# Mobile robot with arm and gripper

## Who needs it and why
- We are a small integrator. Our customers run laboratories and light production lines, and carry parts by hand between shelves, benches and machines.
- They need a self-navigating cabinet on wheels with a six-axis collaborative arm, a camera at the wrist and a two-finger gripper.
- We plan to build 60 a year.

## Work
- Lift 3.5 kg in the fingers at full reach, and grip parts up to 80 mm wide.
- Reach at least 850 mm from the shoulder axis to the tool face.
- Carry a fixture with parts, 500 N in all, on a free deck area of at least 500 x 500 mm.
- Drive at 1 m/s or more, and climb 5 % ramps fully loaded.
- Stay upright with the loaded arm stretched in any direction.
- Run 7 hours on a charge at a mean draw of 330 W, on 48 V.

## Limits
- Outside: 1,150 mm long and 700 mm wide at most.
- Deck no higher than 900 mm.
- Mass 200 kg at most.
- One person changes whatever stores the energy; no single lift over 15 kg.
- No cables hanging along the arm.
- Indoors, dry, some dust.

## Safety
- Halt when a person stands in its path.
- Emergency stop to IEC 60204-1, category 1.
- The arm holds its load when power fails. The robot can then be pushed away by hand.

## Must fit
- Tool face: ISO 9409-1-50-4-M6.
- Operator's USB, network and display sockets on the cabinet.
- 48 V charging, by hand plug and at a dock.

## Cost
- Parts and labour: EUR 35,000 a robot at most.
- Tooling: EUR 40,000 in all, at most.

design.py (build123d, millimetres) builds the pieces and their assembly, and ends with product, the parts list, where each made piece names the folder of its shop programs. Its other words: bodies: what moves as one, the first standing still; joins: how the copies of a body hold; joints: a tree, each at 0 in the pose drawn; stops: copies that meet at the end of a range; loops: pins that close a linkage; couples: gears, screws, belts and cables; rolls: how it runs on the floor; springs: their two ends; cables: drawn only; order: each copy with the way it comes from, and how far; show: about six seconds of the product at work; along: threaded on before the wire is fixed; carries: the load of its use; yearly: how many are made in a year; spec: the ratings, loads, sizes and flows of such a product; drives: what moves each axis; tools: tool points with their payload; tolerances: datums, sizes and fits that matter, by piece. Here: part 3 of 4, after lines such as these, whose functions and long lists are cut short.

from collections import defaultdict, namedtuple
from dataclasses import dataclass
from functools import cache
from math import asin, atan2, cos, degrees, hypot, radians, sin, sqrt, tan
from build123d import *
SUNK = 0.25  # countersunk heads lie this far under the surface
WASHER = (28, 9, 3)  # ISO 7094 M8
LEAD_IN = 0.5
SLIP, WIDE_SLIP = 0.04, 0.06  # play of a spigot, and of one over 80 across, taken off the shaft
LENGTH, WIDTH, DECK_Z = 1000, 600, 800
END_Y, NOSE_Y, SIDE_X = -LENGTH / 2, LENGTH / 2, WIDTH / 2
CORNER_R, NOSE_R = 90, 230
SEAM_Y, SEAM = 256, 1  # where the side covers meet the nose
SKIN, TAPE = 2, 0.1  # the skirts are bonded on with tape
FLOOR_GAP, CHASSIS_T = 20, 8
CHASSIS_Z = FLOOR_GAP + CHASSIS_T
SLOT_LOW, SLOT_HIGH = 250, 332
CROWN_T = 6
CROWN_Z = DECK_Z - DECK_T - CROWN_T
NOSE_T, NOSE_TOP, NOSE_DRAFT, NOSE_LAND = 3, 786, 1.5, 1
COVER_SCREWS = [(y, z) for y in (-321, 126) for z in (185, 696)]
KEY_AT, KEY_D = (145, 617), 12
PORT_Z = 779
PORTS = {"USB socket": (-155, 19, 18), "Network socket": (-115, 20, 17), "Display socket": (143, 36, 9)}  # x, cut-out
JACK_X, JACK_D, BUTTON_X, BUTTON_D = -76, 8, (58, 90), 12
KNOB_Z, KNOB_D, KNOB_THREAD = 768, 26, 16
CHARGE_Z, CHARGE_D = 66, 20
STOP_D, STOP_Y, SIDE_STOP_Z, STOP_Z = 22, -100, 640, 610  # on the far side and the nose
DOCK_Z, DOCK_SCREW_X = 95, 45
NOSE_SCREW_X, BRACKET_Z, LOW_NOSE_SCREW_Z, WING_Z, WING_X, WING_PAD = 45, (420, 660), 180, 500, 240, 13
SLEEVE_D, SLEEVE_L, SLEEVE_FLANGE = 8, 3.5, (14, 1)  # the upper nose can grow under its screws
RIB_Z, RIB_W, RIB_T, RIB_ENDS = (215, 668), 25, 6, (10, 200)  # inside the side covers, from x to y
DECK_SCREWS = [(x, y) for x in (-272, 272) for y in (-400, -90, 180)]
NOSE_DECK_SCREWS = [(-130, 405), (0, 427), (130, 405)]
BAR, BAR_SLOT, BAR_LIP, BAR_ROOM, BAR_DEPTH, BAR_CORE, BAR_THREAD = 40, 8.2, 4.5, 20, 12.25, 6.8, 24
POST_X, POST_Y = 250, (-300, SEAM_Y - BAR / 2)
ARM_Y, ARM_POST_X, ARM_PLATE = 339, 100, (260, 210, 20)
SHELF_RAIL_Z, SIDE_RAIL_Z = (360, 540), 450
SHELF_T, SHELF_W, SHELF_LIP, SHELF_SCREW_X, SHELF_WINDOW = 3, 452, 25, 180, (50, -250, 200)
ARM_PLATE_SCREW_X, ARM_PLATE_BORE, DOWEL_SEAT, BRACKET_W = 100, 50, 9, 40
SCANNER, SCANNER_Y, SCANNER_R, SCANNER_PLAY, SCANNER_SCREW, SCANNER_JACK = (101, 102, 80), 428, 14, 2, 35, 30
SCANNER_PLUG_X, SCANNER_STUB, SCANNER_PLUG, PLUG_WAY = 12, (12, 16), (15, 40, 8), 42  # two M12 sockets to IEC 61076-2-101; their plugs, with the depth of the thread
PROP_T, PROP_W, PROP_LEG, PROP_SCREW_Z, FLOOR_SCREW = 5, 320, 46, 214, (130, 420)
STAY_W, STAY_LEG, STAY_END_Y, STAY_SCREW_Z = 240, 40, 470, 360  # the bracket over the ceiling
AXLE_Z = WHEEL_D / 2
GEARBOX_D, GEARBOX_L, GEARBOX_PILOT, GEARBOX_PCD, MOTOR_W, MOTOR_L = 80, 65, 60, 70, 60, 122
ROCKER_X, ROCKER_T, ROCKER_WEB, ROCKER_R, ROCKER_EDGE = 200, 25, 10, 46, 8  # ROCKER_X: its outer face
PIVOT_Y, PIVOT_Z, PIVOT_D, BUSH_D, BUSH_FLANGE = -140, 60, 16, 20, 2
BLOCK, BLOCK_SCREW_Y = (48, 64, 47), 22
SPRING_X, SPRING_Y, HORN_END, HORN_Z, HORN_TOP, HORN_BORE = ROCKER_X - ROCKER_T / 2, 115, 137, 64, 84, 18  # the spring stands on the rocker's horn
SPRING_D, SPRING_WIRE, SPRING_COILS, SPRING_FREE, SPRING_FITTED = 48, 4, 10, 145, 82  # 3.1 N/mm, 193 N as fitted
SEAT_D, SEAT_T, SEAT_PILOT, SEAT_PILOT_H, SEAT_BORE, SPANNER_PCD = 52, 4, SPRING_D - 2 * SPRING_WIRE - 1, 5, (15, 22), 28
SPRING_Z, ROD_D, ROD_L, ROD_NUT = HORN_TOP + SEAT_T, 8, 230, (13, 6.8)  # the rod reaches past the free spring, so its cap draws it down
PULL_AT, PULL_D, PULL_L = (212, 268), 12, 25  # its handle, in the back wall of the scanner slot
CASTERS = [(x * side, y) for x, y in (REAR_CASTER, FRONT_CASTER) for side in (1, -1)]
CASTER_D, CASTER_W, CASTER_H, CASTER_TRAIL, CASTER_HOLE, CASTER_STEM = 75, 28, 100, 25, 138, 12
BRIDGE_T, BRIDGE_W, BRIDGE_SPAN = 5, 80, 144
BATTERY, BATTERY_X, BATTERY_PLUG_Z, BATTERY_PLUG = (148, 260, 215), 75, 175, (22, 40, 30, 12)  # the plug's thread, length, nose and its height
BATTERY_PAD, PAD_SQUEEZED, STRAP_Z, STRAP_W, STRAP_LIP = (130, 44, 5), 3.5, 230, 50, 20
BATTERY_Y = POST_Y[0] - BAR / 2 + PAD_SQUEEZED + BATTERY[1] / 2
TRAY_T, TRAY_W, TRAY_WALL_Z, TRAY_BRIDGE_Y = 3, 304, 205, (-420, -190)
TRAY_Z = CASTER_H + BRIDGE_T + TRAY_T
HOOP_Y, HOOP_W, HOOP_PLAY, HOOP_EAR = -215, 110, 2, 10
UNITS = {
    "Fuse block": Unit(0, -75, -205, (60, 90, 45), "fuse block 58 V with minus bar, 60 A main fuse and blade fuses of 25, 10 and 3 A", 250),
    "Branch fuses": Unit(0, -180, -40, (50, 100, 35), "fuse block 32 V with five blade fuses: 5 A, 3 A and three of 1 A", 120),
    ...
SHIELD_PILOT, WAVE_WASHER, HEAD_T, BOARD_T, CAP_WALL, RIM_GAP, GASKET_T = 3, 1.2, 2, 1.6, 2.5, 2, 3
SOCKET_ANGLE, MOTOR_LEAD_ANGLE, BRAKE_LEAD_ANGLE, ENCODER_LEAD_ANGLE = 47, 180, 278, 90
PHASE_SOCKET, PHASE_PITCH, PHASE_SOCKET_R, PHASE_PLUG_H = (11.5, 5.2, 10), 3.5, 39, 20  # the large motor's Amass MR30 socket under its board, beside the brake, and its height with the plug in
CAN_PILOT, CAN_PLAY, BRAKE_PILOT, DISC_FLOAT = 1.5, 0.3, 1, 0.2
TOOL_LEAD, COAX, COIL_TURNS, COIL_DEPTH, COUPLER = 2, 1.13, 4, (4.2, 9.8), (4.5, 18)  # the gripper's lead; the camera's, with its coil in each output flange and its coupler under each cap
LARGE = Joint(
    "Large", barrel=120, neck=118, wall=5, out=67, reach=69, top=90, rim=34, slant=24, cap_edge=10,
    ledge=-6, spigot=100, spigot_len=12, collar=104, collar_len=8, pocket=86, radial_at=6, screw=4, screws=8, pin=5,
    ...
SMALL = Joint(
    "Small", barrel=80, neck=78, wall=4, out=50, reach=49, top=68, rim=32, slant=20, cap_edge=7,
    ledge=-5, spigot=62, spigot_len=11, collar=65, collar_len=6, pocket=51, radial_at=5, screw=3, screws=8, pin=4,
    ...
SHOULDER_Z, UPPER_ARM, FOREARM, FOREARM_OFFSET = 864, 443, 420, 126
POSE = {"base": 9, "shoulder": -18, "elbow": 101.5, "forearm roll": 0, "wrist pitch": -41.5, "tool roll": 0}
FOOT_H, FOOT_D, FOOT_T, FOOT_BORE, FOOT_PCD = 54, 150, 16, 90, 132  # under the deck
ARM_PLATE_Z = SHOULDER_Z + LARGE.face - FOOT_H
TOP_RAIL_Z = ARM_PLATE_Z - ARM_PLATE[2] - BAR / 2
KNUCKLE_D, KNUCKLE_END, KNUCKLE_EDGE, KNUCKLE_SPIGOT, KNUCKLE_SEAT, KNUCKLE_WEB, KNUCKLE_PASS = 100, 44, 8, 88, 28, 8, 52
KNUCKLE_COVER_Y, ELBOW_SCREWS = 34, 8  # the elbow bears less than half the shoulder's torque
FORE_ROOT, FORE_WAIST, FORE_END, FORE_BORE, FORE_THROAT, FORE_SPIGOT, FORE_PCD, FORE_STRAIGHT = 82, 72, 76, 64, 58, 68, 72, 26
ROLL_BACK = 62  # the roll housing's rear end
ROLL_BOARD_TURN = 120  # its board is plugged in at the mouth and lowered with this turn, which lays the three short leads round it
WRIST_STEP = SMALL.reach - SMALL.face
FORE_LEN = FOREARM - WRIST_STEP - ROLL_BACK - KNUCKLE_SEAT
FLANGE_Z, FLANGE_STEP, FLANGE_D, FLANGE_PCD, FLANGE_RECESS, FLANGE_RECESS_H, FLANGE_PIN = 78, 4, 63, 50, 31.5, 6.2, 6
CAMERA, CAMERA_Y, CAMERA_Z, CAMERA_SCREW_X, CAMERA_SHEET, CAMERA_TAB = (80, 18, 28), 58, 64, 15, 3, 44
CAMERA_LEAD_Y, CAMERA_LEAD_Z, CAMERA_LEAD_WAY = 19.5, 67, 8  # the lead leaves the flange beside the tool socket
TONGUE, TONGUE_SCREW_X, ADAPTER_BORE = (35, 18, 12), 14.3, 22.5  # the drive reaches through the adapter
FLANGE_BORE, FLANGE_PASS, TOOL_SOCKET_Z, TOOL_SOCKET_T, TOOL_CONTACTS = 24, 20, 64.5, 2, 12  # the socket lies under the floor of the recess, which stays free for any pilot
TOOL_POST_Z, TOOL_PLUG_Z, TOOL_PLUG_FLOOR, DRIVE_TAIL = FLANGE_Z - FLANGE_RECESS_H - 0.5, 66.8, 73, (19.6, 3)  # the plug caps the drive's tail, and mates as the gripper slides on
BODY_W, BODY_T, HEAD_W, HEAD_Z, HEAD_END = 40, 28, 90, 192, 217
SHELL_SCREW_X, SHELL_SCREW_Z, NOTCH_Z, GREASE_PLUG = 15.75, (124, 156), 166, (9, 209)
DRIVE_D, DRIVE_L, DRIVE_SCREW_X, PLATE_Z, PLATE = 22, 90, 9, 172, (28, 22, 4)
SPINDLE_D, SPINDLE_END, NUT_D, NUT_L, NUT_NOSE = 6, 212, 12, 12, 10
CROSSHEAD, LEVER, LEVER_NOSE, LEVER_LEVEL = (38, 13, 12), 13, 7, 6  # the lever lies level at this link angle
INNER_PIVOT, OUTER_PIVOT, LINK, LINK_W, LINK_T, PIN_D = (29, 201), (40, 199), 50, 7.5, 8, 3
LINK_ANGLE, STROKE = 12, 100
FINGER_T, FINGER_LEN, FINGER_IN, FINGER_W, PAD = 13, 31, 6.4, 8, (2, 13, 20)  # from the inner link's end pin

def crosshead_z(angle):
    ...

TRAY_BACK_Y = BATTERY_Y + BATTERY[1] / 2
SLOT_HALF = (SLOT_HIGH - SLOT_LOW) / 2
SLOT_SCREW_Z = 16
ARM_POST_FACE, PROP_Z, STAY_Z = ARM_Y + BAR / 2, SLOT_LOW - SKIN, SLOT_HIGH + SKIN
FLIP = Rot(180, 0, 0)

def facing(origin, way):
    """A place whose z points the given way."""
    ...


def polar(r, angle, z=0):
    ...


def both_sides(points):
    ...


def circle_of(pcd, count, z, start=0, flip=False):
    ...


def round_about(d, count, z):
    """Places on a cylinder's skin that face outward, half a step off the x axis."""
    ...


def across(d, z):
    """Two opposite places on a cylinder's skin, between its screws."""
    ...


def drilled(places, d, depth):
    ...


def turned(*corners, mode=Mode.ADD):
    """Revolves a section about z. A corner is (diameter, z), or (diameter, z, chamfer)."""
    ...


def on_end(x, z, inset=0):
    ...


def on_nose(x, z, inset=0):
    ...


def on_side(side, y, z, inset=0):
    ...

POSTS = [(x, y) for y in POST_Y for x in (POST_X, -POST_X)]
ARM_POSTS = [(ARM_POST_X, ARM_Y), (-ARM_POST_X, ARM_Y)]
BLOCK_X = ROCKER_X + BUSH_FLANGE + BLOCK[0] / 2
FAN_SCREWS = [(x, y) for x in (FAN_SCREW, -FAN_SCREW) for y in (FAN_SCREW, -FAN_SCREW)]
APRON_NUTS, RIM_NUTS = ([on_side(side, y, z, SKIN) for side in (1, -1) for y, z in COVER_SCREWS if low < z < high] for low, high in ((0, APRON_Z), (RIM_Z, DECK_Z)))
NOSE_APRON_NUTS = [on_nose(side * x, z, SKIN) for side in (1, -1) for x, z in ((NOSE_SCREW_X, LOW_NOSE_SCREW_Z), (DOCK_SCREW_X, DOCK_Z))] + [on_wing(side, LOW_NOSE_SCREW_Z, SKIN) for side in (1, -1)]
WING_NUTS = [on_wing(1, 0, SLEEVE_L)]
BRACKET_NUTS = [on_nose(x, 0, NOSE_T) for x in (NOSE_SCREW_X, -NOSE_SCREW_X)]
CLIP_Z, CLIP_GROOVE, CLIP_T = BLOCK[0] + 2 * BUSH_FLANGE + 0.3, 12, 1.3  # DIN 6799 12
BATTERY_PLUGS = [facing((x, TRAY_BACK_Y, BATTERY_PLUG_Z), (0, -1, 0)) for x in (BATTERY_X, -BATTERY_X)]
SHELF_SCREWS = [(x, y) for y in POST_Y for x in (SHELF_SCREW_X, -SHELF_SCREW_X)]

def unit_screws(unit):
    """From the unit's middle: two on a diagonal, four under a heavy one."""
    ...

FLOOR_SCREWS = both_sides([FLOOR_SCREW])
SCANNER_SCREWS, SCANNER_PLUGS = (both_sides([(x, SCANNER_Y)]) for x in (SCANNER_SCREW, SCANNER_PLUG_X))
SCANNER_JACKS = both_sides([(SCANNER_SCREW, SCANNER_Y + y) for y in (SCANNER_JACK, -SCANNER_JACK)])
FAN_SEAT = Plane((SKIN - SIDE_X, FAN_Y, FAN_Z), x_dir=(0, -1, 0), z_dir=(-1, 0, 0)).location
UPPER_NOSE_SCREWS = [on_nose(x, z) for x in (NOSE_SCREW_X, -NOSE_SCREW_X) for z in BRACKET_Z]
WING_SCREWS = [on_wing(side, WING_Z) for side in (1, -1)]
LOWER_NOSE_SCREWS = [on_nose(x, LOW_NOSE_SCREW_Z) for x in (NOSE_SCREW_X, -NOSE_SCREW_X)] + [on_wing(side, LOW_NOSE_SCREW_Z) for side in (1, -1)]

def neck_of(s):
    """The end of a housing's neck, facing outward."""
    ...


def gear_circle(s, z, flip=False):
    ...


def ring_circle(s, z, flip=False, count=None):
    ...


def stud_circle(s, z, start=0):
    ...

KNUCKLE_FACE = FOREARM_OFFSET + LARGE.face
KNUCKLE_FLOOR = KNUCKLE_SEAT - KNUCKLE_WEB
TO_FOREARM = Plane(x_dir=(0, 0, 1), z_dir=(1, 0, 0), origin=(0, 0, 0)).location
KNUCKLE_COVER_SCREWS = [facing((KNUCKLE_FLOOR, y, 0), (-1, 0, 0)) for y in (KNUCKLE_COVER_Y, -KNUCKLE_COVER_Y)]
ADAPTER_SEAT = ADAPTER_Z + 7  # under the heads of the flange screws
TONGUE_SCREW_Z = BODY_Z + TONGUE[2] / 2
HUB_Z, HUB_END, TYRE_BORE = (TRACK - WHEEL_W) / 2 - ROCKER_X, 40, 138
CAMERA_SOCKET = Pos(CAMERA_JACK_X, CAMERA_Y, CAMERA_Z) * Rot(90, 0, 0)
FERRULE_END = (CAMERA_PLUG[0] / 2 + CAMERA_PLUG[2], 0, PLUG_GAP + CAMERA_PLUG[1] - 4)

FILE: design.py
def keyed(d, z):
    """A round with a flat."""
    with BuildSketch() as outline:
        Circle(d / 2)
        split(bisect_by=Plane.YZ.offset(d / 2 - 1), keep=Keep.BOTTOM)
    return Pos(0, 0, z) * outline.sketch


def make_tool_socket():
    """In the tool's coordinates."""
    top = TOOL_SOCKET_Z + TOOL_SOCKET_T
    with BuildPart() as part:
        turned((0, TOOL_SOCKET_Z), (FLANGE_BORE - SLIP, TOOL_SOCKET_Z, 0.3), (FLANGE_BORE - SLIP, top), (0, top))
        extrude(keyed(TOOL_CONTACTS, top), TOOL_POST_Z - top)
        chamfer(part.faces().sort_by(Axis.Z)[-1].edges(), 0.8)
    return part.part


DRIVE_Z = PLATE_Z - DRIVE_L


def make_tool_plug():
    """Its hood holds the slack of the drive's lead, and a flat clocks it on the drive's tail."""
    tail, top = DRIVE_TAIL[0], DRIVE_Z + DRIVE_TAIL[1]
    with BuildPart() as part:
        turned((0, TOOL_PLUG_Z), (DRIVE_D, TOOL_PLUG_Z, 1), (DRIVE_D, top), (0, top))
        extrude(keyed(TOOL_CONTACTS + 0.6, TOOL_PLUG_Z), TOOL_POST_Z + 0.3 - TOOL_PLUG_Z, mode=Mode.SUBTRACT)
        extrude(keyed(tail, TOOL_PLUG_FLOOR), top - TOOL_PLUG_FLOOR, mode=Mode.SUBTRACT)
    return part.part


def make_gripper_motor():
    tail, back = DRIVE_TAIL[0], DRIVE_Z + DRIVE_TAIL[1]
    with BuildPart() as part:
        turned((0, back), (DRIVE_D, back), (DRIVE_D, PLATE_Z), (8.96, PLATE_Z), (8.96, PLATE_Z + 2), (SPINDLE_D + 0.1, PLATE_Z + 2), (SPINDLE_D + 0.1, PLATE_Z - 12.1), (0, PLATE_Z - 12.1))
        extrude(keyed(tail - SLIP, DRIVE_Z), DRIVE_TAIL[1])
        drilled(circle_of(2 * DRIVE_SCREW_X, 2, PLATE_Z), 2.5, 6)
    return part.part


def make_ball_nut():
    with BuildPart() as part:
        turned((SPINDLE_D + 0.1, -NUT_L), (NUT_D, -NUT_L, LEAD_IN), (NUT_D, 0), (NUT_NOSE, 0), (NUT_NOSE, 8, LEAD_IN), (SPINDLE_D + 0.1, 8))
    return part.part


# ================================================================ where each copy sits, on which body, and when it goes in
PLACES, BODIES, JOINS, SCREW_KINDS = defaultdict(list), defaultdict(list), [], {}
HERE = Pos()


def spot(frame, x=0, y=0, z=0):
    return (frame * Pos(x, y, z)).position


def way_of(frame, x=0, y=0, z=1):
    return (spot(frame, x, y, z) - frame.position).normalized()


def one(piece, body, place=HERE):
    """Notes a copy and gives its name."""
    PLACES[piece].append(place)
    BODIES[body].append(name := f"{piece}-{len(PLACES[piece])}")
    return name


def join(how, piece, *others):
    JOINS.extend([piece, other, how] for other in others)
    return piece


def put(*copies, by=None, travel=60):
    return [{"put": list(copies)} | ({"from": by, "travel": travel} if by is not None else {})]


def group(name, steps, by=None, travel=60):
    return [{"group": name, "steps": steps}] + put("@" + name, by=by, travel=travel)

def screws(kind, d, length, body, places, lock=True):
    """Screws with their heads on these places; those that point one way go in at one step. Only those of covers and caps and the grease plugs go in dry."""
    SCREW_KINDS[piece := f"{kind} screw M{d}x{length}" + ", thread lock" * lock] = kind, d, length
    steps = defaultdict(list)
    for place in places:
        steps[tuple(round(v, 5) for v in way_of(place))].append(one(piece, body, place * Pos(0, 0, -SUNK * (kind == "Countersunk"))))
    return [step for way, names in steps.items() for step in put(*names, by=way, travel=length + 10)]


def with_nuts(piece, holes, place=HERE):
    """A sheet with self-clinching nuts pressed into its back. Gives the sheet's name and the steps."""
    name, nuts = one(piece, "base", place), [place * hole * Pos(0, 0, -SKIN) * FLIP for hole in holes]
    return name, put(name) + [step for nut in nuts for step in put(join("press", one("Clinch nut", "base", nut), name), by=way_of(nut), travel=5)]


def panel_part(piece, place, nut, panel):
    return put(one(piece, "base", place), by=way_of(place), travel=60) + put(one(nut, "base", place * Pos(0, 0, -panel) * FLIP), by=way_of(place, z=-1), travel=45)


X, Y, Z = Vector(1, 0, 0), Vector(0, 1, 0), Vector(0, 0, 1)
SIDES = {"right": 1, "left": -1}
CASTER_NAMES = ["rear right", "rear left", "front right", "front left"]
ROCKERS = {name: Plane((side * ROCKER_X, 0, AXLE_Z), x_dir=Y * side, z_dir=X * side).location for name, side in SIDES.items()}


def caster(name, x, y):
    steps = put(one("Caster stem", "base", Pos(x, y)), one("Caster fork", f"{name} fork", Pos(x, y)),
                one("Caster wheel", f"{name} caster", facing((x, y - CASTER_TRAIL, CASTER_D / 2), X)), by=-Z, travel=110)
    return steps + put(one("Caster nut", "base", Pos(x, y, CASTER_H + BRIDGE_T)), by=Z)


def build_drive(name):
    side, frame, body = SIDES[name], ROCKERS[name], f"{name} rocker"
    out, pivot = X * side, frame * Pos(side * PIVOT_Y, PIVOT_Z - AXLE_Z)
    block = Pos(side * BLOCK_X, PIVOT_Y, CHASSIS_Z)
    steps = put(rocker := one("Rocker" if side > 0 else "Left rocker", body, frame))
    steps += put(one("Wheel gearmotor", body, frame), one("Wheel gearmotor shaft", f"{name} wheel", frame), by=-out, travel=80)
    steps += screws("Cap", 6, 20, body, [frame * p for p in circle_of(GEARBOX_PCD, 4, 0, 45)])
    steps += put(join("press", one("Pivot pin", body, pivot), rocker), by=-out, travel=90)
    steps += put(one("Drive wheel", f"{name} wheel", frame), one("Tyre", f"{name} wheel", frame), by=out)
    steps += put(one("Large washer", f"{name} wheel", frame * Pos(0, 0, HUB_END)), by=out)
    steps += screws("Button", 8, 20, f"{name} wheel", [frame * Pos(0, 0, HUB_END + WASHER[2])])
    bushed = put(housing := one("Pivot block", "base", block))
    for place in (pivot * Pos(0, 0, BUSH_FLANGE) * FLIP, pivot * Pos(0, 0, BUSH_FLANGE + BLOCK[0])):
        bushed += put(join("press", one("Pivot bush", "base", place), housing), by=way_of(place), travel=25)
    steps += group(f"{name} pivot block", bushed, out, 70)
    steps += put(join("snap", one("Pivot clip", body, pivot * Pos(0, 0, CLIP_Z) * Rot(0, 0, -90)), f"Pivot pin-{len(PLACES['Pivot pin'])}"), by=Z, travel=30)
    on_rod = lambda z: Pos(side * SPRING_X, SPRING_Y, z)
    steps += put(join("glue", one("Spring seat", body, on_rod(HORN_TOP)), rocker), by=Z, travel=15)  # retaining compound
    steps = put(one("Spring rod", "base", on_rod(FLOOR_GAP + ROD_L)), by=Z, travel=15) + put(one("Rod nut", "base", on_rod(CHASSIS_Z)), by=Z, travel=ROD_L) + group(f"{name} drive", steps, Z, 250)
    steps += screws("Cap", 8, 55, "base", [block * Pos(0, y, BLOCK[2]) for y in (BLOCK_SCREW_Y, -BLOCK_SCREW_Y)])
    for piece, z in (("Wheel spring", SPRING_Z), ("Spring cap", SPRING_Z + SPRING_FITTED), ("Rod nut", SPRING_Z + SPRING_FITTED + SEAT_T)):
        steps += put(one(piece, "base", on_rod(z)), by=Z, travel=FLOOR_GAP + ROD_L + 10 - z)
    return steps


def build_chassis():
    steps = put(plate := one("Chassis plate", "base"))
    places = [Pos(x, y) for x, y in CASTERS] + [Pos(0, y) * Rot(0, 0, 90) for y in TRAY_BRIDGE_Y]
    steps += put(*(bridges := [join("weld", one("Caster bridge", "base", place), plate) for place in places]), by=Z, travel=100)  # MIG fillets
    steps += put(tray := join("weld", one("Battery tray", "base"), *bridges[len(CASTERS):]), by=Z, travel=100)
    steps += put(join("weld", one("Battery hoop", "base", Pos(0, HOOP_Y)), tray), by=Z, travel=100)
    (apron, rear), (nose_apron, front) = with_nuts("Apron", APRON_NUTS), with_nuts("Nose apron", NOSE_APRON_NUTS)
    steps += group("apron", rear, Z, 100) + group("nose apron", front, Z, 200)
    join("weld", apron, plate)  # stitched inside
    join("weld", nose_apron, plate, apron)
    steps += build_drive("right") + build_drive("left")
    for name, (x, y) in zip(CASTER_NAMES, CASTERS):
        steps += caster(name, x, y)
    return steps + [step for place in BATTERY_PLUGS for step in panel_part("Battery plug", place, "Panel nut M22", TRAY_T)]


STRAP_SEAT = Pos(0, POST_Y[0] - BAR / 2, STRAP_Z) * Rot(90, 0, 0)
STRAP_SCREWS = [STRAP_SEAT * Pos(x, 0) for x in (POST_X, -POST_X)]


def build_battery():
    """Each slides in through the hatch onto its plug."""
    steps = put(*[one("Battery", "base", Pos(x, BATTERY_Y, TRAY_Z)) for x in (BATTERY_X, -BATTERY_X)], by=-Y, travel=TRAY_BACK_Y - END_Y + 10)
    strap = one("Battery strap", "base", STRAP_SEAT)
    pads = [join("glue", one("Battery pad", "base", STRAP_SEAT * Pos(x, 0, -BATTERY_PAD[2])), strap) for x in (BATTERY_X, -BATTERY_X)]  # self-adhesive
    steps += group("strap", put(strap) + put(*pads, by=Y), -Y, 200)
    return steps + screws("Button", 6, 12, "base", [place * Pos(0, 0, SKIN) for place in STRAP_SCREWS])


def cross_rail(y, z, nuts=()):
    """A rail between two posts, with slot nuts on top."""
    steps = put(one("Cross rail", "base", Pos(BAR / 2 - POST_X, y, z) * Rot(0, 90, 0)))
    for x in nuts:
        steps += put(one("Slot nut", "base", Pos(x, y, z + BAR / 2) * Rot(0, 0, 90)), by=X * (1 if x > 0 else -1), travel=POST_X - abs(x))
    return steps


def through_posts(places):
    """Screws into the ends of rails; a washer bridges the post's slot under each head."""
    steps = [step for place in places for step in put(one("Large washer", "base", place), by=way_of(place), travel=10)]
    return steps + screws("Button", 8, 60, "base", [place * Pos(0, 0, WASHER[2]) for place in places])


def rail_screws(z):
    return through_posts([facing((x * (1 + BAR / 2 / POST_X), y, z), X * x) for x, y in POSTS])


def build_shelf(level):
    z = SHELF_RAIL_Z[level]
    frame = Pos(0, 0, z + BAR / 2)
    steps = put(shelf := one(("Power shelf", "Control shelf")[level], "base", frame)) + put(join("glue", one("Edge trim", "base", frame), shelf), by=Z)
    for name, unit in UNITS.items():
        if unit.shelf == level:
            steps += put(one(name, "base", frame * Pos(unit.x, unit.y, SHELF_T)), by=Z, travel=120)
            steps += screws("Button", 4, 8, "base", [frame * Pos(unit.x + x, unit.y + y) * FLIP for x, y in unit_screws(unit)])
    for y in POST_Y:
        steps += group(f"rail at {y:.0f} under shelf {level + 1}", cross_rail(y, z, (SHELF_SCREW_X, -SHELF_SCREW_X)), -Z)
    steps += screws("Button", 6, 12, "base", [frame * Pos(x, y, SHELF_T) for x, y in SHELF_SCREWS])
    return group(f"shelf {level + 1}", steps, Z, DECK_Z - z + 20) + rail_screws(z)


def front_nuts(places):
    """Slot nuts slid down the faces of posts that look toward the nose, the lowest first."""
    return [step for x, y, z in places for step in put(one("Slot nut", "base", Pos(x, y, z) * Rot(-90, 0, 0)), by=Z, travel=DECK_Z - z)]


SLOT_FLOOR = Pos(0, 0, SLOT_LOW + SLOT_HALF)
ARM_SEAT = Pos(0, ARM_Y, ARM_PLATE_Z)
BRACKET_FEET = [(x, ARM_POST_FACE, z) for z in BRACKET_Z for x, _ in ARM_POSTS]
WING_FEET = [(x, SEAM_Y, WING_Z) for x in (POST_X, -POST_X)]


def build_slot():
    """The floor goes in before the arm posts, the ceiling comes down over them, and the scanner slides in last, with its plugs on."""
    floor_feet, ceiling_feet = ([(x, SEAM_Y, SLOT_LOW + SLOT_HALF + z) for x in (POST_X, -POST_X)] for z in (-SLOT_SCREW_Z, SLOT_SCREW_Z))
    prop_feet, stay_feet = ([(x, ARM_POST_FACE, z) for x, _ in ARM_POSTS] for z in (PROP_SCREW_Z, STAY_SCREW_Z))
    from_front = lambda feet, t, length: screws("Button", 6, length, "base", [facing((x, y + t, z), Y) for x, y, z in feet])
    from_below = lambda points, z: [Pos(x, y, z) * FLIP for x, y in points]
    steps = front_nuts(floor_feet + ceiling_feet + WING_FEET) + put(one("Slot plate", "base", SLOT_FLOOR), by=Y, travel=260) + from_front(floor_feet, SKIN, 12)
    steps += [step for x in (PULL_AT[0], -PULL_AT[0]) for step in panel_part("Pull handle", facing((x, SEAM_Y + SKIN, PULL_AT[1]), Y), "Panel nut M12", SKIN)]
    steps += put(*[one("Arm post", "base", Pos(x, y, CHASSIS_Z)) for x, y in ARM_POSTS], by=Z, travel=350)
    steps += screws("Countersunk", 8, 25, "base", [Pos(x, y, FLOOR_GAP) * FLIP for x, y in ARM_POSTS])
    steps += front_nuts(prop_feet + stay_feet + BRACKET_FEET)
    steps += group("scanner bracket", put(one("Scanner bracket", "base")) + screws("Set", 5, 8, "base", from_below(SCANNER_JACKS, SLOT_LOW - 8)), Y, 150) + from_front(prop_feet, PROP_T, 16)
    steps += screws("Button", 4, 8, "base", [Pos(x, y, SLOT_LOW) for x, y in FLOOR_SCREWS])
    steps += put(ceiling := one("Slot ceiling", "base", SLOT_FLOOR * Rot(0, 180, 0)), by=Z, travel=DECK_Z - SLOT_LOW) + from_front(ceiling_feet, SKIN, 12)
    steps += put(join("glue", one("Ceiling bracket", "base"), ceiling), by=Z) + from_front(stay_feet, SKIN, 12)  # bonding tape
    plugs = [one("Scanner plug", "base", Pos(x, y, SLOT_LOW - SCANNER_STUB[1])) for x, y in SCANNER_PLUGS]
    steps += group("scanner", put(one("Laser scanner", "base", Pos(0, SCANNER_Y, SLOT_LOW))) + put(*plugs, by=-Z, travel=20), Y, 130)
    return steps + screws("Button", 5, 14, "base", from_below(SCANNER_SCREWS, PROP_Z - PROP_T))


def build_frame():
    steps = put(*[one("Post", "base", Pos(x, y, CHASSIS_Z)) for x, y in POSTS], by=Z, travel=250)
    steps += screws("Countersunk", 8, 25, "base", [Pos(x, y, FLOOR_GAP) * FLIP for x, y in POSTS])
    steps += put(*[one("Slot nut", "base", place) for place in STRAP_SCREWS], by=Z, travel=DECK_Z - STRAP_Z)
    steps += build_slot() + build_shelf(0)
    for side in SIDES.values():
        steps += put(one("Side rail", "base", Pos(side * POST_X, POST_Y[0] + BAR / 2, SIDE_RAIL_Z) * Rot(-90, 0, 0)), by=X * side)
    steps += through_posts([facing((x, y + BAR / 2 * y / abs(y), SIDE_RAIL_Z), Y * y) for x, y in POSTS])
    steps += build_shelf(1)
    steps += group("rear top rail", cross_rail(POST_Y[0], TOP_RAIL_Z), Z, 120)
    steps += group("front top rail", cross_rail(POST_Y[1], TOP_RAIL_Z, (ARM_PLATE_SCREW_X, -ARM_PLATE_SCREW_X)), Z, 120) + rail_screws(TOP_RAIL_Z)
    steps += put(plate := one("Arm plate", "base", ARM_SEAT), by=Z)
    steps += screws("Cap", 8, 40, "base", [ARM_SEAT * p for p in circle_of(2 * ARM_POST_X, 2, 0)])
    steps += screws("Cap", 6, 30, "base", [Pos(x, POST_Y[1], ARM_PLATE_Z) for x in (ARM_PLATE_SCREW_X, -ARM_PLATE_SCREW_X)])
    return steps + put(*[join("press", one("Dowel 6x16", "base", ARM_SEAT * p), plate) for p in circle_of(FOOT_PCD, 2, -DOWEL_SEAT, 90)], by=Z, travel=25)


CORNERS = [HERE, Pos(CORNER_R - SIDE_X, END_Y + CORNER_R) * Rot(0, 0, -90) * Pos(CORNER_R - SIDE_X, -END_Y - CORNER_R)]


def build_crown():
    steps = put(plate := one("Crown plate", "base"))
    rim, clinched = with_nuts("Rim", RIM_NUTS)
    steps += group("rim", clinched, -Z)
    join("weld", rim, plate)  # TIG, stitched from below
    steps += put(join("weld", one("Nose rim", "base"), plate, rim), by=Y)
    for name, (x, _, _) in PORTS.items():
        steps += put(join("snap", one(name, "base", Pos(x, END_Y + SKIN, PORT_Z) * Rot(90, 0, 0)), rim), by=-Y, travel=30)
    steps += panel_part("Audio jack", on_end(JACK_X, PORT_Z, SKIN), "Panel nut M8", SKIN)
    steps += panel_part("Main switch", on_end(0, KNOB_Z, SKIN), "Panel nut M16", SKIN)
    for x in BUTTON_X:
        steps += panel_part("Push button", on_end(x, PORT_Z, SKIN), "Panel nut M12", SKIN)
    for corner in CORNERS:
        steps += put(join("glue", one("LED strip", "base", corner), rim), by=way_of(corner, -1, 1, 0), travel=20)
        steps += put(join("glue", one("Light lens", "base", corner), rim), by=way_of(corner, 1, -1, 0), travel=20)
    return group("crown", steps, Z, 130) + screws("Countersunk", 8, 25, "base", [Pos(x, y, CROWN_Z + CROWN_T) for x, y in POSTS])


# The arm's frames, from the foot outward. A joint's output frame is clocked to the link that it is screwed to.
def onto(neck, s):
    return neck * Pos(0, 0, -s.face)


FOOT = ARM_SEAT
J1_OUT = onto(FOOT * Pos(0, 0, FOOT_H), LARGE)
J1 = J1_OUT * Rot(0, 0, 180 + POSE["base"])
J2_OUT = onto(J1 * neck_of(LARGE), LARGE)
J2 = J2_OUT * Rot(0, 0, POSE["shoulder"])
UPPER = J2 * neck_of(LARGE)
J3 = J2 * Pos(UPPER_ARM, 0, 0) * Rot(0, 180, 0)
J3_OUT = J3 * Rot(0, 0, 180 + POSE["elbow"])
KNUCKLE = J3_OUT * Pos(0, 0, -FOREARM_OFFSET)
FORE = KNUCKLE * TO_FOREARM * Pos(0, 0, KNUCKLE_SEAT)
J4 = FORE * Pos(0, 0, FORE_LEN + ROLL_BACK) * FLIP
J5 = KNUCKLE * Rot(POSE["forearm roll"], 0, 0) * Pos(FOREARM, 0, 0) * Rot(0, 180, 0)
J4_OUT = onto(J5 * neck_of(SMALL), SMALL)
J6 = J5 * Pos(0, 0, -WRIST_STEP) * Rot(0, 0, POSE["wrist pitch"]) * TO_FOREARM
J5_OUT = onto(J6 * neck_of(SMALL), SMALL)
J6_OUT = J6 * Rot(0, 0, POSE["tool roll"])
TOOL = J6_OUT * Rot(0, 180, 0)

# size, frame, output frame, the body of its housing, the body of its output, the body nearer the base, range
# The ranges are those of the joints; within them the controller keeps the arm off the cabinet and off itself.
Axle = namedtuple("Axle", "size frame out body out_body on limit")
AXES = {
    "base": Axle(LARGE, J1, J1_OUT, "turret", "base", "base", 360),
    "shoulder": Axle(LARGE, J2, J2_OUT, "upper arm", "turret", "turret", 360),
    "elbow": Axle(LARGE, J3, J3_OUT, "upper arm", "forearm", "upper arm", 165),
    "forearm roll": Axle(SMALL, J4, J4_OUT, "forearm", "wrist", "forearm", 360),
    "wrist pitch": Axle(SMALL, J5, J5_OUT, "wrist", "tool head", "wrist", 360),
    "tool roll": Axle(SMALL, J6, J6_OUT, "tool head", "hand", "tool head", 360),
}
DRIVE_PARTS, HOUSINGS = {}, {}


def board_turn(name):
    return ROLL_BOARD_TURN * (name == "forearm roll")


def build_joint(name):
    s, frame, out, body, out_body, *_ = AXES[name]
    rotor, back, m, in_line = f"{name} rotor", way_of(frame), s.small_screw, name == "forearm roll"
    part = lambda piece, on, z=0, at=frame: one(f"{s.name} {piece}", on, at * Pos(0, 0, z))
    around = lambda places, at=frame: [at * p for p in places]

    motor = put(can := part("motor can", body))
    shaft = part("rotor shaft", rotor)
    # The front bearing takes the wave generator's pull both ways; retaining compound holds it in the warm can.
    motor += put(join("glue", part("bearing outer ring", body, s.front_z), can), join("press", part("bearing inner ring", rotor, s.front_z), shaft), by=back)
    motor += put(stator := join("glue", part("stator", body), can), by=back)
    outlet = frame * Rot(0, 0, MOTOR_LEAD_ANGLE) * facing((s.can / 2 - s.grommet[2], 0, s.lead_z), X)
    motor += put(join("press", one("Large lead grommet" if s is LARGE else "Lead grommet", body, outlet), can), by=way_of(outlet), travel=10)
    motor += group(rotor, put(shaft) + put(magnets := join("glue", part("rotor", rotor, s.stack_z), shaft), by=back, travel=70), back, 100)
    motor += put(part("bearing outer ring", body, s.rear_z), join("press", part("bearing inner ring", rotor, s.rear_z), shaft), by=back, travel=40)
    motor += put(part("wave washer", body, s.rear_z + s.race_w), by=back, travel=30) + put(part("end shield", body), by=back, travel=40)
    motor += screws("Cap", m, 14 if s is LARGE else 10, body, around(circle_of(s.shield_pcd, 4, s.brake_z + BRAKE_PILOT, 45)))
    motor += put(part("brake", body, s.brake_z), part("brake disc", rotor, s.brake_z), by=back, travel=30)
    motor += screws("Cap", m, 16 if s is LARGE else 12, body, around(stud_circle(s, s.encoder_z - round(m + 0.6), 60)))
    motor += put(join("glue", part("rotor encoder ring", rotor, s.shaft_end - s.encoder_len), shaft), by=back, travel=15)

    steps = put(housing := one("Roll housing", body, frame) if in_line else part("housing", body))
    HOUSINGS[name] = housing
    steps += group(f"{name} motor", motor, -back, 130)
    steps += put(flex := part("flexspline", body), rigid := part("circular spline", out_body, at=out), wave := join("press", part("wave generator", rotor), shaft), by=-back)
    steps += screws("Cap", s.screw, s.gear_screw_len, body, around(gear_circle(s, s.can_z - s.gear_flange, flip=True)))
    steps += put(join("press", part("shaft seal", body, 1 - s.out), housing), by=-back, travel=20)
    steps += put(join("press", part("inner seal", out_body, s.gear_z, out), rigid), by=-back, travel=30)
    flange = one("Elbow flange", out_body, out) if name == "elbow" else part("output flange", out_body, at=out)
    tube = join("press", part("cable tube", out_body, at=out), flange)
    steps += group(f"{name} output", put(flange) + put(tube, by=back, travel=20), -back, 130)
    steps += screws("Cap", s.screw, s.ring_screw_len, out_body, around(ring_circle(s, s.face, True, ELBOW_SCREWS if name == "elbow" else None), out))
    steps += put(join("glue", part("output encoder ring", out_body, s.ring_z), tube), by=back)
    steps += put(head := part("encoder head", body, s.encoder_z), by=back)
    steps += put(join("glue", part("tail bearing outer ring", body, s.tail_z), head), join("glue", part("tail bearing inner ring", out_body, s.tail_z), tube), by=back)
    steps += put(*[one(f"{s.name} board stud", body, p) for p in around(stud_circle(s, s.encoder_z + HEAD_T))], by=back)
    steps += put(part("driver board", body, s.board_z, frame * Rot(0, 0, board_turn(name))), by=back)
    on_board = around(stud_circle(s, s.board_z + BOARD_T))
    if in_line:
        steps += screws("Cap", m, 6, body, on_board)
    else:
        steps += put(*(studs := [one(f"{s.name} cap stud", body, p) for p in on_board]), by=back)
        steps += put(join("clamp", one(f"{s.name} coax coupler", body, frame * Pos(s.coupler[0], 0, s.coupler[2])), studs[0]), by=back, travel=20)
        steps += put(join("glue", part("cap gasket", body, at=frame * s.rim_plane.location), housing), by=back, travel=90)
    DRIVE_PARTS[name] = stator, magnets, wave, rigid if body == AXES[name].on else flex
    return steps


def close_joint(name):
    """The caps go on last, once the leads are threaded and plugged in."""
    s, frame, _, body, *_ = AXES[name]
    steps = put(one(f"{s.name} cap", body, frame), by=way_of(frame), travel=90)
    return steps + screws("Countersunk", s.small_screw, 12 if s is LARGE else 10, body, [frame * p for p in stud_circle(s, s.top)], lock=False)


def radial_screws(s, body, seat, frame, d, z, length=16, pin=14):
    """Two spring pins, which can be driven on through to part the link again, and then the screws."""
    places = [frame * p * Pos(0, 0, -SUNK - pin) for p in across(d, z)]
    steps = [step for p in places for step in put(join("press", one(f"Spring pin {s.pin}x{pin}", body, p), seat), by=way_of(p), travel=pin + 5)]
    return steps + screws("Countersunk", s.screw, length, body, [frame * p for p in round_about(d, s.screws, z)])


def neck_screws(name):
    s, frame, _, body, *_ = AXES[name]
    return radial_screws(s, body, HOUSINGS[name], frame * neck_of(s), s.neck, -s.radial_at, 16 if s is LARGE else 14)


FLAT = TOOL * Rot(90, 0, 0)  # the gripper's plane
HALVES = {"right": FLAT, "left": FLAT * Rot(0, 180, 0)}
LINK_END = polar(LINK, 90 - LINK_ANGLE)
CROSSHEAD_Z = crosshead_z(LINK_ANGLE)


def build_gripper():
    lift, along = way_of(FLAT), way_of(TOOL)

    def pinned_shell(half):
        shell = one("Gripper shell", "hand", half)
        pins = [join("press", one("Dowel 3x28", "hand", half * Pos(x, y, -BODY_T / 2)), shell) for x, y in (INNER_PIVOT, OUTER_PIVOT)]
        return put(shell) + put(*pins, by=way_of(half), travel=20)

    steps = pinned_shell(HALVES["right"])
    drive = put(motor := one("Gripper motor", "hand", TOOL), one("Ball screw", "spindle", TOOL * Pos(0, 0, PLATE_Z - 12)), one("Ball nut", "crosshead", TOOL * Pos(0, 0, CROSSHEAD_Z - CROSSHEAD[2] / 2)))
    drive += put(join("glue", one("Tool plug", "hand", TOOL), motor), by=-along, travel=20)
    drive += put(one("Motor plate", "hand", plate := TOOL * Pos(0, 0, PLATE_Z)), by=way_of(TOOL, 0, -1, 0), travel=25)
    drive += screws("Countersunk", 2.5, 8, "hand", [plate * p for p in circle_of(2 * DRIVE_SCREW_X, 2, PLATE[2])])
    drive += put(one("Crosshead", "crosshead", FLAT * Pos(0, CROSSHEAD_Z)), by=along, travel=25)
    steps += group("spindle drive", drive, lift, 30)
    for name, half in HALVES.items():
        frame, body = half * Pos(*INNER_PIVOT) * Pos(LINK_END), f"{name} finger"
        hand = put(finger := one("Finger", body, frame))
        hand += put(join("glue", one("Finger pad", body, frame * Plane((-FINGER_IN, FINGER_LEN - PAD[2] / 2, 0), x_dir=Z, z_dir=-X).location), finger), by=way_of(frame, -1, 0, 0), travel=10)
        for piece, pivot in (("Inner link", INNER_PIVOT), ("Outer link", OUTER_PIVOT)):
            link = half * Pos(*pivot) * Rot(0, 0, -LINK_ANGLE)
            hand += put(one(piece, f"{name} {piece.lower()}", link), by=way_of(link, 0, -1, 0), travel=15)
            hand += put(join("press", one("Dowel 3x12", body, link * Pos(0, LINK, -6)), finger), by=lift, travel=16)
        steps += group(body, hand, lift, 30)
    steps += group("second shell", pinned_shell(HALVES["left"]), lift, 30)
    steps += screws("Button", 3, 4, "hand", [half * Pos(x, y, -BODY_T / 2) * FLIP for half in HALVES.values() for x, y in both_sides([GREASE_PLUG])], lock=False)  # grease plugs: their heads seat
    return steps + screws("Countersunk", 2.5, 20, "hand", [half * Pos(SHELL_SCREW_X, y, -BODY_T / 2) * FLIP for half in HALVES.values() for y in SHELL_SCREW_Z])


def build_arm():
    joint = lambda name, outward: group(f"{name} joint", build_joint(name), outward, 40)
    turret = joint("base", None) + put(foot := one("Foot", "base", FOOT), by=-Z, travel=30) + radial_screws(LARGE, "base", foot, FOOT, LARGE.neck, FOOT_H - LARGE.radial_at)
    steps = joint("shoulder", None) + put(one("Upper arm", "upper arm", UPPER), by=way_of(UPPER), travel=30) + neck_screws("shoulder")
    steps += group("turret", turret, way_of(J2, z=-1), 40) + neck_screws("base")
    steps += joint("elbow", way_of(UPPER)) + neck_screws("elbow")
    fore = put(knuckle := one("Knuckle", "forearm", KNUCKLE)) + put(one("Forearm", "forearm", FORE), by=way_of(FORE), travel=40)
    fore += screws("Cap", 5, 20, "forearm", [KNUCKLE * TO_FOREARM * p for p in circle_of(FORE_PCD, 6, KNUCKLE_FLOOR, flip=True)])
    fore += put(one("Knuckle cover", "forearm", KNUCKLE), by=way_of(FORE, z=-1), travel=80)
    fore += screws("Cap", 3, 10, "forearm", [KNUCKLE * p * Pos(0, 0, 3) for p in KNUCKLE_COVER_SCREWS], lock=False)
    steps += group("forearm", fore, way_of(J3, z=-1), 30) + radial_screws(LARGE, "forearm", knuckle, KNUCKLE, KNUCKLE_D, KNUCKLE_FACE - LARGE.radial_at)
    steps += joint("forearm roll", way_of(FORE)) + radial_screws(SMALL, "forearm", HOUSINGS["forearm roll"], J4, FORE_END, ROLL_BACK - SMALL.radial_at, 8, 8)
    steps += joint("wrist pitch", way_of(FORE)) + neck_screws("wrist pitch")
    steps += joint("tool roll", way_of(J5, z=-1)) + neck_screws("tool roll")
    along = way_of(TOOL)
    steps += put(flange := one("Tool flange", "hand", TOOL), by=along, travel=30) + radial_screws(SMALL, "hand", flange, TOOL, SMALL.barrel, SMALL.radial_at - SMALL.face, 14)
    steps += put(join("press", one("Coax grommet", "hand", outlet := TOOL * facing((0, SMALL.barrel / 2 - SMALL.grommet[2], CAMERA_LEAD_Z), Y)), flange), by=way_of(outlet), travel=10)
    steps += put(join("glue", one("Tool socket", "hand", TOOL), flange), by=along, travel=20)
    steps += [step for name in AXES if name != "forearm roll" for step in close_joint(name)]
    camera = put(one("Camera bracket", "hand", TOOL)) + put(eye := one("Depth camera", "hand", TOOL), by=way_of(TOOL, 0, 1, 0), travel=20)
    camera += screws("Button", 3, 8, "hand", [TOOL * facing((x, CAMERA_Y - CAMERA_SHEET, CAMERA_Z), -Y) for x in (CAMERA_SCREW_X, -CAMERA_SCREW_X)])
    adapter = one("Gripper adapter", "hand", TOOL)
    pin = join("press", one("Dowel 6x16", "hand", TOOL * Pos(0, -FLANGE_PCD / 2, FLANGE_Z - FLANGE_PIN)), adapter)
    camera += put(join("snap", one("Camera plug", "hand", socket := TOOL * CAMERA_SOCKET), eye), by=way_of(socket), travel=10)
    steps += group("camera", camera, along, 50) + group("adapter", put(adapter) + put(pin, by=-along, travel=20), along, 30)
    steps += screws("Cap", 6, 20, "hand", [TOOL * p for p in circle_of(FLANGE_PCD, 4, ADAPTER_SEAT, 45)])
    steps += group("gripper", build_gripper(), along, 55)
    steps += screws("Countersunk", 3, 12, "hand", [half * Pos(x, TONGUE_SCREW_Z, -BODY_T / 2) * FLIP for half in HALVES.values() for x in (TONGUE_SCREW_X, -TONGUE_SCREW_X)])
    return group("arm", steps, Z, 100) + screws("Cap", 8, 35, "base", [FOOT * p for p in circle_of(FOOT_PCD, 4, -ARM_PLATE[2], 45, flip=True)])


TURNED_OVER = {"right": HERE, "left": Rot(0, 180, 0)}


def ribbed_cover(name):
    cover = one(f"{name.capitalize()} cover", "base")
    ribs = [join("glue", one("Cover rib", "base", Pos(0, 0, z + RIB_T / 2) * TURNED_OVER[name]), cover) for z in RIB_Z]  # structural acrylic
    return put(cover) + put(*ribs, by=Y - X * SIDES[name])

def build_covers():
    steps = [step for z in BRACKET_Z for step in group(f"nose bracket at {z}", with_nuts("Nose bracket", BRACKET_NUTS, Pos(0, 0, z))[1], Y, 150)]
    for name, turn in TURNED_OVER.items():
        steps += group(f"{name} wing bracket", with_nuts("Wing bracket", WING_NUTS, Pos(0, 0, WING_Z) * turn)[1], Y, 100)
    steps += screws("Button", 6, 12, "base", [facing((x, y + SKIN, z), Y) for x, y, z in BRACKET_FEET + WING_FEET])
    steps += put(join("glue", one("Skirt", "base"), "Apron-1"), by=-Y, travel=780)  # its legs are sprung open over the tape
    steps += put(join("glue", one("Nose skirt", "base"), "Nose apron-1"), by=Y, travel=260)
    steps += put(one("Charging socket", "base", socket := Pos(0, END_Y, CHARGE_Z) * Rot(90, 0, 0)), by=-Y)
    steps += [{"put": [one("Panel nut M20", "base", socket * Pos(0, 0, -2 * SKIN) * FLIP)], "path": [Y * 30, -Z * CHARGE_Z]}]
    steps += put(one("Docking plate", "base", Pos(0, NOSE_Y, DOCK_Z) * Rot(-90, 0, 0)), by=Y, travel=20)
    steps += screws("Button", 4, 12, "base", [on_nose(x, DOCK_Z, -6) for x in (DOCK_SCREW_X, -DOCK_SCREW_X)], lock=False)
    steps += put(one("Deck", "base"), by=-Y, travel=200) + put(one("Nose deck", "base"), by=Y, travel=120)
    steps += screws("Countersunk", 5, 14, "base", [Pos(x, y, DECK_Z) for x, y in DECK_SCREWS + NOSE_DECK_SCREWS], lock=False)
    steps += put(one("Lower nose", "base"), by=Y, travel=260)
    steps += screws("Button", 4, 8, "base", LOWER_NOSE_SCREWS, lock=False)
    steps += group("nose", put(one("Upper nose", "base")) + panel_part("Stop button", on_nose(0, STOP_Z), "Panel nut M22", NOSE_T), Y, 260)
    seats = [place * Pos(0, 0, -NOSE_T) for place in UPPER_NOSE_SCREWS] + [place * Pos(0, 0, -SLEEVE_L) for place in WING_SCREWS]
    steps += [step for seat in seats for step in put(one("Nose sleeve", "base", seat), by=way_of(seat), travel=10)]
    steps += screws("Button", 4, 10, "base", [seat * Pos(0, 0, SLEEVE_L + SLEEVE_FLANGE[1]) for seat in seats], lock=False)
    steps += group("right cover", ribbed_cover("right") + panel_part("Key switch", on_end(*KEY_AT), "Panel nut M12", SKIN), X - Y, 450)
    left = ribbed_cover("left") + panel_part("Stop button", on_side(-1, STOP_Y, SIDE_STOP_Z), "Panel nut M22", SKIN) + put(one("Fan", "base", FAN_SEAT * FLIP), by=X)
    left += screws("Button", 4, 8, "base", [FAN_SEAT * Pos(x, y, SKIN) for x, y in FAN_SCREWS], lock=False)
    steps += group("left cover", left, -X - Y, 450)
    return steps + screws("Button", 4, 8, "base", [on_side(side, y, z) for side in SIDES.values() for y, z in COVER_SCREWS], lock=False)


ORDER = build_chassis() + build_frame() + build_crown() + build_arm() + build_battery() + build_covers()


# ================================================================ cables
def cable(d, *corners, finish="black rubber"):
    """A cable along straight runs, bent at each corner to three diameters. A corner is a point on the base, (body, point), or (body, point, a wider bend)."""
    corners = [c if isinstance(c, tuple) and isinstance(c[0], str) else ("base", c) for c in corners]
    corners, bends = [(c[0], Vector(c[1])) for c in corners], [max(c[2:] + (3 * d,)) for c in corners]
    ways = [(b - a).normalized() for (_, a), (_, b) in zip(corners, corners[1:])]
    through = [[*corners[0], ways[0]]]
    for (body, corner), bend, before, after in zip(corners[1:], bends[1:], ways, ways[1:]):
        back = bend * tan(radians(before.get_angle(after)) / 2)
        for point, way in ((corner - before * back, before), (corner + after * back, after)):
            if (point - through[-1][1]).length > 1:
                through.append([body, point, way])
    if (corners[-1][1] - through[-1][1]).length <= 1:
        through.pop()
    return {"d": d, "finish": finish, "through": through + [[*corners[-1], ways[-1]]]}


PLUG_H = 8.8  # a mated JST PHD plug


def socket_radius(s):
    return 6 * s.lead


def over_board(name, angle, *over, fused=False):
    """From a socket on the joint's board, up, and over these points under the cap."""
    s, frame, _, body, *_ = AXES[name]
    top, socket = s.board_z + BOARD_T, polar(s.outlet[0] if fused else socket_radius(s), angle)[:2]
    high = top + PLUG_H + 3 * s.lead
    return [(body, spot(frame * Rot(0, 0, board_turn(name)), *point)) for point in ((*socket, top), *[(*p[:2], high) for p in (socket, *over)])]


def through_tube(name, fused=False):
    """With a slack loop of about a third of a turn, tied to the stud that it passes."""
    axle = AXES[name]
    s = axle.size
    loop = [polar(8.2 * s.lead, angle) for angle in (85, 130, 180)]
    return over_board(name, SOCKET_ANGLE, *loop, (0, 0), fused=fused) + [(axle.body, spot(axle.frame, z=s.tube_end)), (axle.out_body, spot(axle.frame, z=s.face + 2))]


def neck_gap(s):
    return (s.can + s.barrel) / 4 - s.wall / 2 + 0.5


def through_neck(name):
    s, frame, _, body, *_ = AXES[name]
    return over_board(name, -SOCKET_ANGLE, (neck_gap(s), 0)) + [(body, spot(frame, neck_gap(s)))]


def joint_leads(name):
    """Motor, brake and encoder to the underside of the joint's board."""
    s, frame, _, body, *_ = AXES[name]
    at = lambda *points: [(body, spot(frame, *polar(*p))) for p in points]
    under, turn = s.board_z - 2.5, board_turn(name)
    round_to = range(20, turn + 1, 25)
    brake, head = s.brake / 2 + 4.3, s.encoder_z + HEAD_T
    slack = [(brake, BRAKE_LEAD_ANGLE + angle, s.encoder_z - 4) for angle in round_to or [0]]
    leads = [cable(1.4, *at((s.brake / 2, BRAKE_LEAD_ANGLE, s.encoder_z - 4), *slack, (brake, BRAKE_LEAD_ANGLE + turn, s.board_z)), finish="red rubber")]
    plug = s.stud_pcd / 2 + 1, ENCODER_LEAD_ANGLE + turn
    slack = [(s.stud_pcd / 2 + 5.5, ENCODER_LEAD_ANGLE + angle, head + 4) for angle in range(15, turn, 30)]
    leads.append(cable(1.4, *at((plug[0], ENCODER_LEAD_ANGLE, head), *slack, (*plug, s.board_z)), finish="grey rubber"))
    core, ring_r, angles = (1.5, 1.55, (180, 240, 120, 300, 60, 0)) if s is LARGE else (1.2, 0.75, (180, 300, 60))  # two cores of 0.5 mm2 a phase, or one of 0.35
    outlet = frame * Rot(0, 0, MOTOR_LEAD_ANGLE)
    for k, angle in enumerate(angles):
        y, z, _ = polar(ring_r, angle)
        r, pin = s.notch[0] + 0.8 - z, (k + 0.5 - len(angles) / 2) * (PHASE_PITCH / 2 if s is LARGE else 2)
        way = [spot(outlet, x, y, s.lead_z + z) for x in (s.stator / 2 - 2.5, r)]
        if turn:
            high = s.lead_z + 13 - 2 * k
            way += [spot(outlet, r, y, high)] + [spot(outlet, *polar(r, a, high + a / 10)) for a in round_to[:-1]]
        if s is LARGE:  # over the end shield, and up into the plug
            low = s.board_z - PHASE_PLUG_H - 3 * core
            way += [spot(outlet, x, pin, level) for x, level in ((r, low), (PHASE_SOCKET_R, low), (PHASE_SOCKET_R, under))]
        else:
            way += [spot(outlet * Rot(0, 0, turn), x, pin, under) for x in (r, s.board / 2 - 3)]
        leads.append(cable(core, *[(body, p) for p in way], finish="orange rubber"))
    return leads


def coax_in_tube(name, end=270):
    """From over the board down the tube, beside the joint's lead, and then round that lead in a loose coil, which opens and closes as the joint turns."""
    s, frame, out, body, out_body, *_ = AXES[name]
    beside, (first, last) = (s.lead + COAX) / 2 + 0.5, (s.face - depth for depth in COIL_DEPTH)
    way = [(body, spot(frame, 0, beside, z)) for z in (s.coupler[2], s.tube_end, first)]
    start, least = Plane(out).to_local_coords(way[-1][1]), 4 * COIL_TURNS - 1
    quarters = least + (round((end - 45 - degrees(atan2(start.Y, start.X))) / 90) - least) % 4
    for k in range(quarters + 1):
        corner = polar(s.coil * sqrt(2), end - 45 - 90 * (quarters - k), first + (last - first) * k / (quarters + 0.5))
        way.append((out_body, spot(out, *corner), s.coil * (1 if k else 0.38)))
    return way + [(out_body, spot(out * Rot(0, 0, end), s.coil, 4, last))]


def coax_to_output(name, end=270):
    """From the coupler under the cap."""
    s, frame, _, body, *_ = AXES[name]
    x, y, z = s.coupler
    return [(body, spot(frame, x - COUPLER[1] / 2 - run, y, z)) for run in (0, 3)] + coax_in_tube(name, end)


def coax_to_neck(name, low=20):
    s, frame, _, body, *_ = AXES[name]
    x, y, z = s.coupler
    return [(body, spot(frame, *p)) for p in ((x + COUPLER[1] / 2, y, z), (neck_gap(s), y, z), (neck_gap(s), y, low))]


def on_hand(*points):
    return [("hand", spot(TOOL, *p)) for p in points]


def camera_leads():
    """One length from each coupler to the next; the last ends in a service loop at the camera."""
    port, level, base = top_of("Computer", 60, 30), SHELF_RAIL_Z[1] + 132, coax_to_output("base")
    below, ferrule = base[-1][1], spot(CAMERA_SOCKET, *FERRULE_END)
    forearm = [("forearm", p) for p in (spot(KNUCKLE, 6, -8, KNUCKLE_FACE - 11), spot(KNUCKLE, 6, -6), spot(J4, 0, -5, 180))]
    outside, low = SMALL.barrel / 2 + 8, CAMERA_Z - 9
    loop = [(0, CAMERA_LEAD_Y, CAMERA_LEAD_Z), (0, outside, CAMERA_LEAD_Z), (10, outside, CAMERA_LEAD_Z), (10, outside, low), (ferrule.X + 7, ferrule.Y, low), ferrule + X * 7, ferrule]
    lengths = [[port, (port.X, port.Y, level), (below.X, below.Y, level), *base[::-1]],
               coax_to_neck("base") + coax_to_output("shoulder")[::-1],
               coax_to_neck("shoulder", 0) + coax_to_neck("elbow", 0)[::-1],
               coax_to_output("elbow") + forearm + coax_in_tube("forearm roll") + coax_to_neck("wrist pitch")[::-1],
               coax_to_output("wrist pitch") + coax_to_neck("tool roll")[::-1],
               coax_to_output("tool roll", 76) + on_hand(*loop)]
    return [cable(COAX, *corners, finish="blue rubber") for corners in lengths]


def arm_cables():
    s, controller = SMALL, UNITS["Arm controller"]
    roll_socket = polar(socket_radius(s), ROLL_BOARD_TURN - SOCKET_ANGLE)[:2]
    level, front = SHELF_RAIL_Z[1] + 90, controller.y + controller.size[1] / 2
    r, drop = DRIVE_TAIL[0] / 2 - 3, (DRIVE_Z - TOOL_PLUG_FLOOR - TOOL_LEAD) / 4
    slack = [(x, y, DRIVE_Z - TOOL_LEAD / 2 - k * drop) for k, (x, y) in enumerate(((-2, -r), (r, -r), (r, r), (-r, r), (-r, -2)))]
    return [
        cable(LARGE.lead, *through_tube("base"), (0, ARM_Y, level), (0, front + 40, level), (controller.x, front + 40, level), (controller.x, front, level)),
        cable(LARGE.lead, *through_neck("base"), *through_tube("shoulder")[::-1]),
        cable(LARGE.lead, *through_neck("shoulder"), *through_neck("elbow")[::-1]),
        cable(s.lead, *through_tube("elbow", fused=True), *[("forearm", p) for p in (spot(KNUCKLE), spot(J4, z=180), spot(J4, *roll_socket, 110), spot(J4, *roll_socket, s.board_z + BOARD_T))]),
        cable(s.lead, *through_tube("forearm roll"), *through_neck("wrist pitch")[::-1]),
        cable(s.lead, *through_tube("wrist pitch"), *through_neck("tool roll")[::-1]),
        cable(TOOL_LEAD, *through_tube("tool roll", fused=True), *on_hand((0, 0, TOOL_SOCKET_Z))),
        cable(TOOL_LEAD, *on_hand(*slack)),
    ] + camera_leads() + [lead for name in AXES for lead in joint_leads(name)]


def top_of(name, y=0, x=0):
    """A socket on a unit's top, on the side toward the cable way."""
    unit = UNITS[name]
    inward = -1 if unit.x > 0 else 1
    return Vector(unit.x + inward * (unit.size[0] / 2 - 12 - x), unit.y + y, SHELF_RAIL_Z[unit.shelf] + BAR / 2 + SHELF_T + unit.size[2])


def face_of(name, y=0, z=22, way=0):
    """A socket on the face toward the cable way, and the corner in front of it, at x = way."""
    unit = UNITS[name]
    socket = Vector(unit.x + (-1 if unit.x > 0 else 1) * unit.size[0] / 2, unit.y + y, SHELF_RAIL_Z[unit.shelf] + BAR / 2 + SHELF_T + z)
    return socket, Vector(way, socket.Y, socket.Z)


def sockets_of(unit):
    """The size and the place of each lead that ends on a unit, from the middle of its underside."""
    origin, (x, y, z) = Vector(unit.x, unit.y, SHELF_RAIL_Z[unit.shelf] + BAR / 2 + SHELF_T), unit.size
    ends = [(lead["d"], lead["through"][end][1] - origin, lead["through"][end][2] * way) for lead in base_cables() + arm_cables() for end, way in ((0, 1), (-1, -1))]
    return [(d, Plane(p, x_dir=X if abs(way.X) < 0.5 else Y, z_dir=way).location) for d, p, way in ends if abs(p.X) < x / 2 + 0.1 and abs(p.Y) < y / 2 + 0.1 and 0 < p.Z < z + 0.1]


def arch(d, a, b, high, **finish):
    return cable(d, a, (a.X, a.Y, high), (b.X, b.Y, high), b, **finish)


def riser(d, low, high, **finish):
    """Up the cable way from one unit's face to another's."""
    (a, foot), (b, head) = low, high
    return cable(d, a, foot, (foot.X, foot.Y, 470), (head.X, head.Y, 535), head, b, **finish)
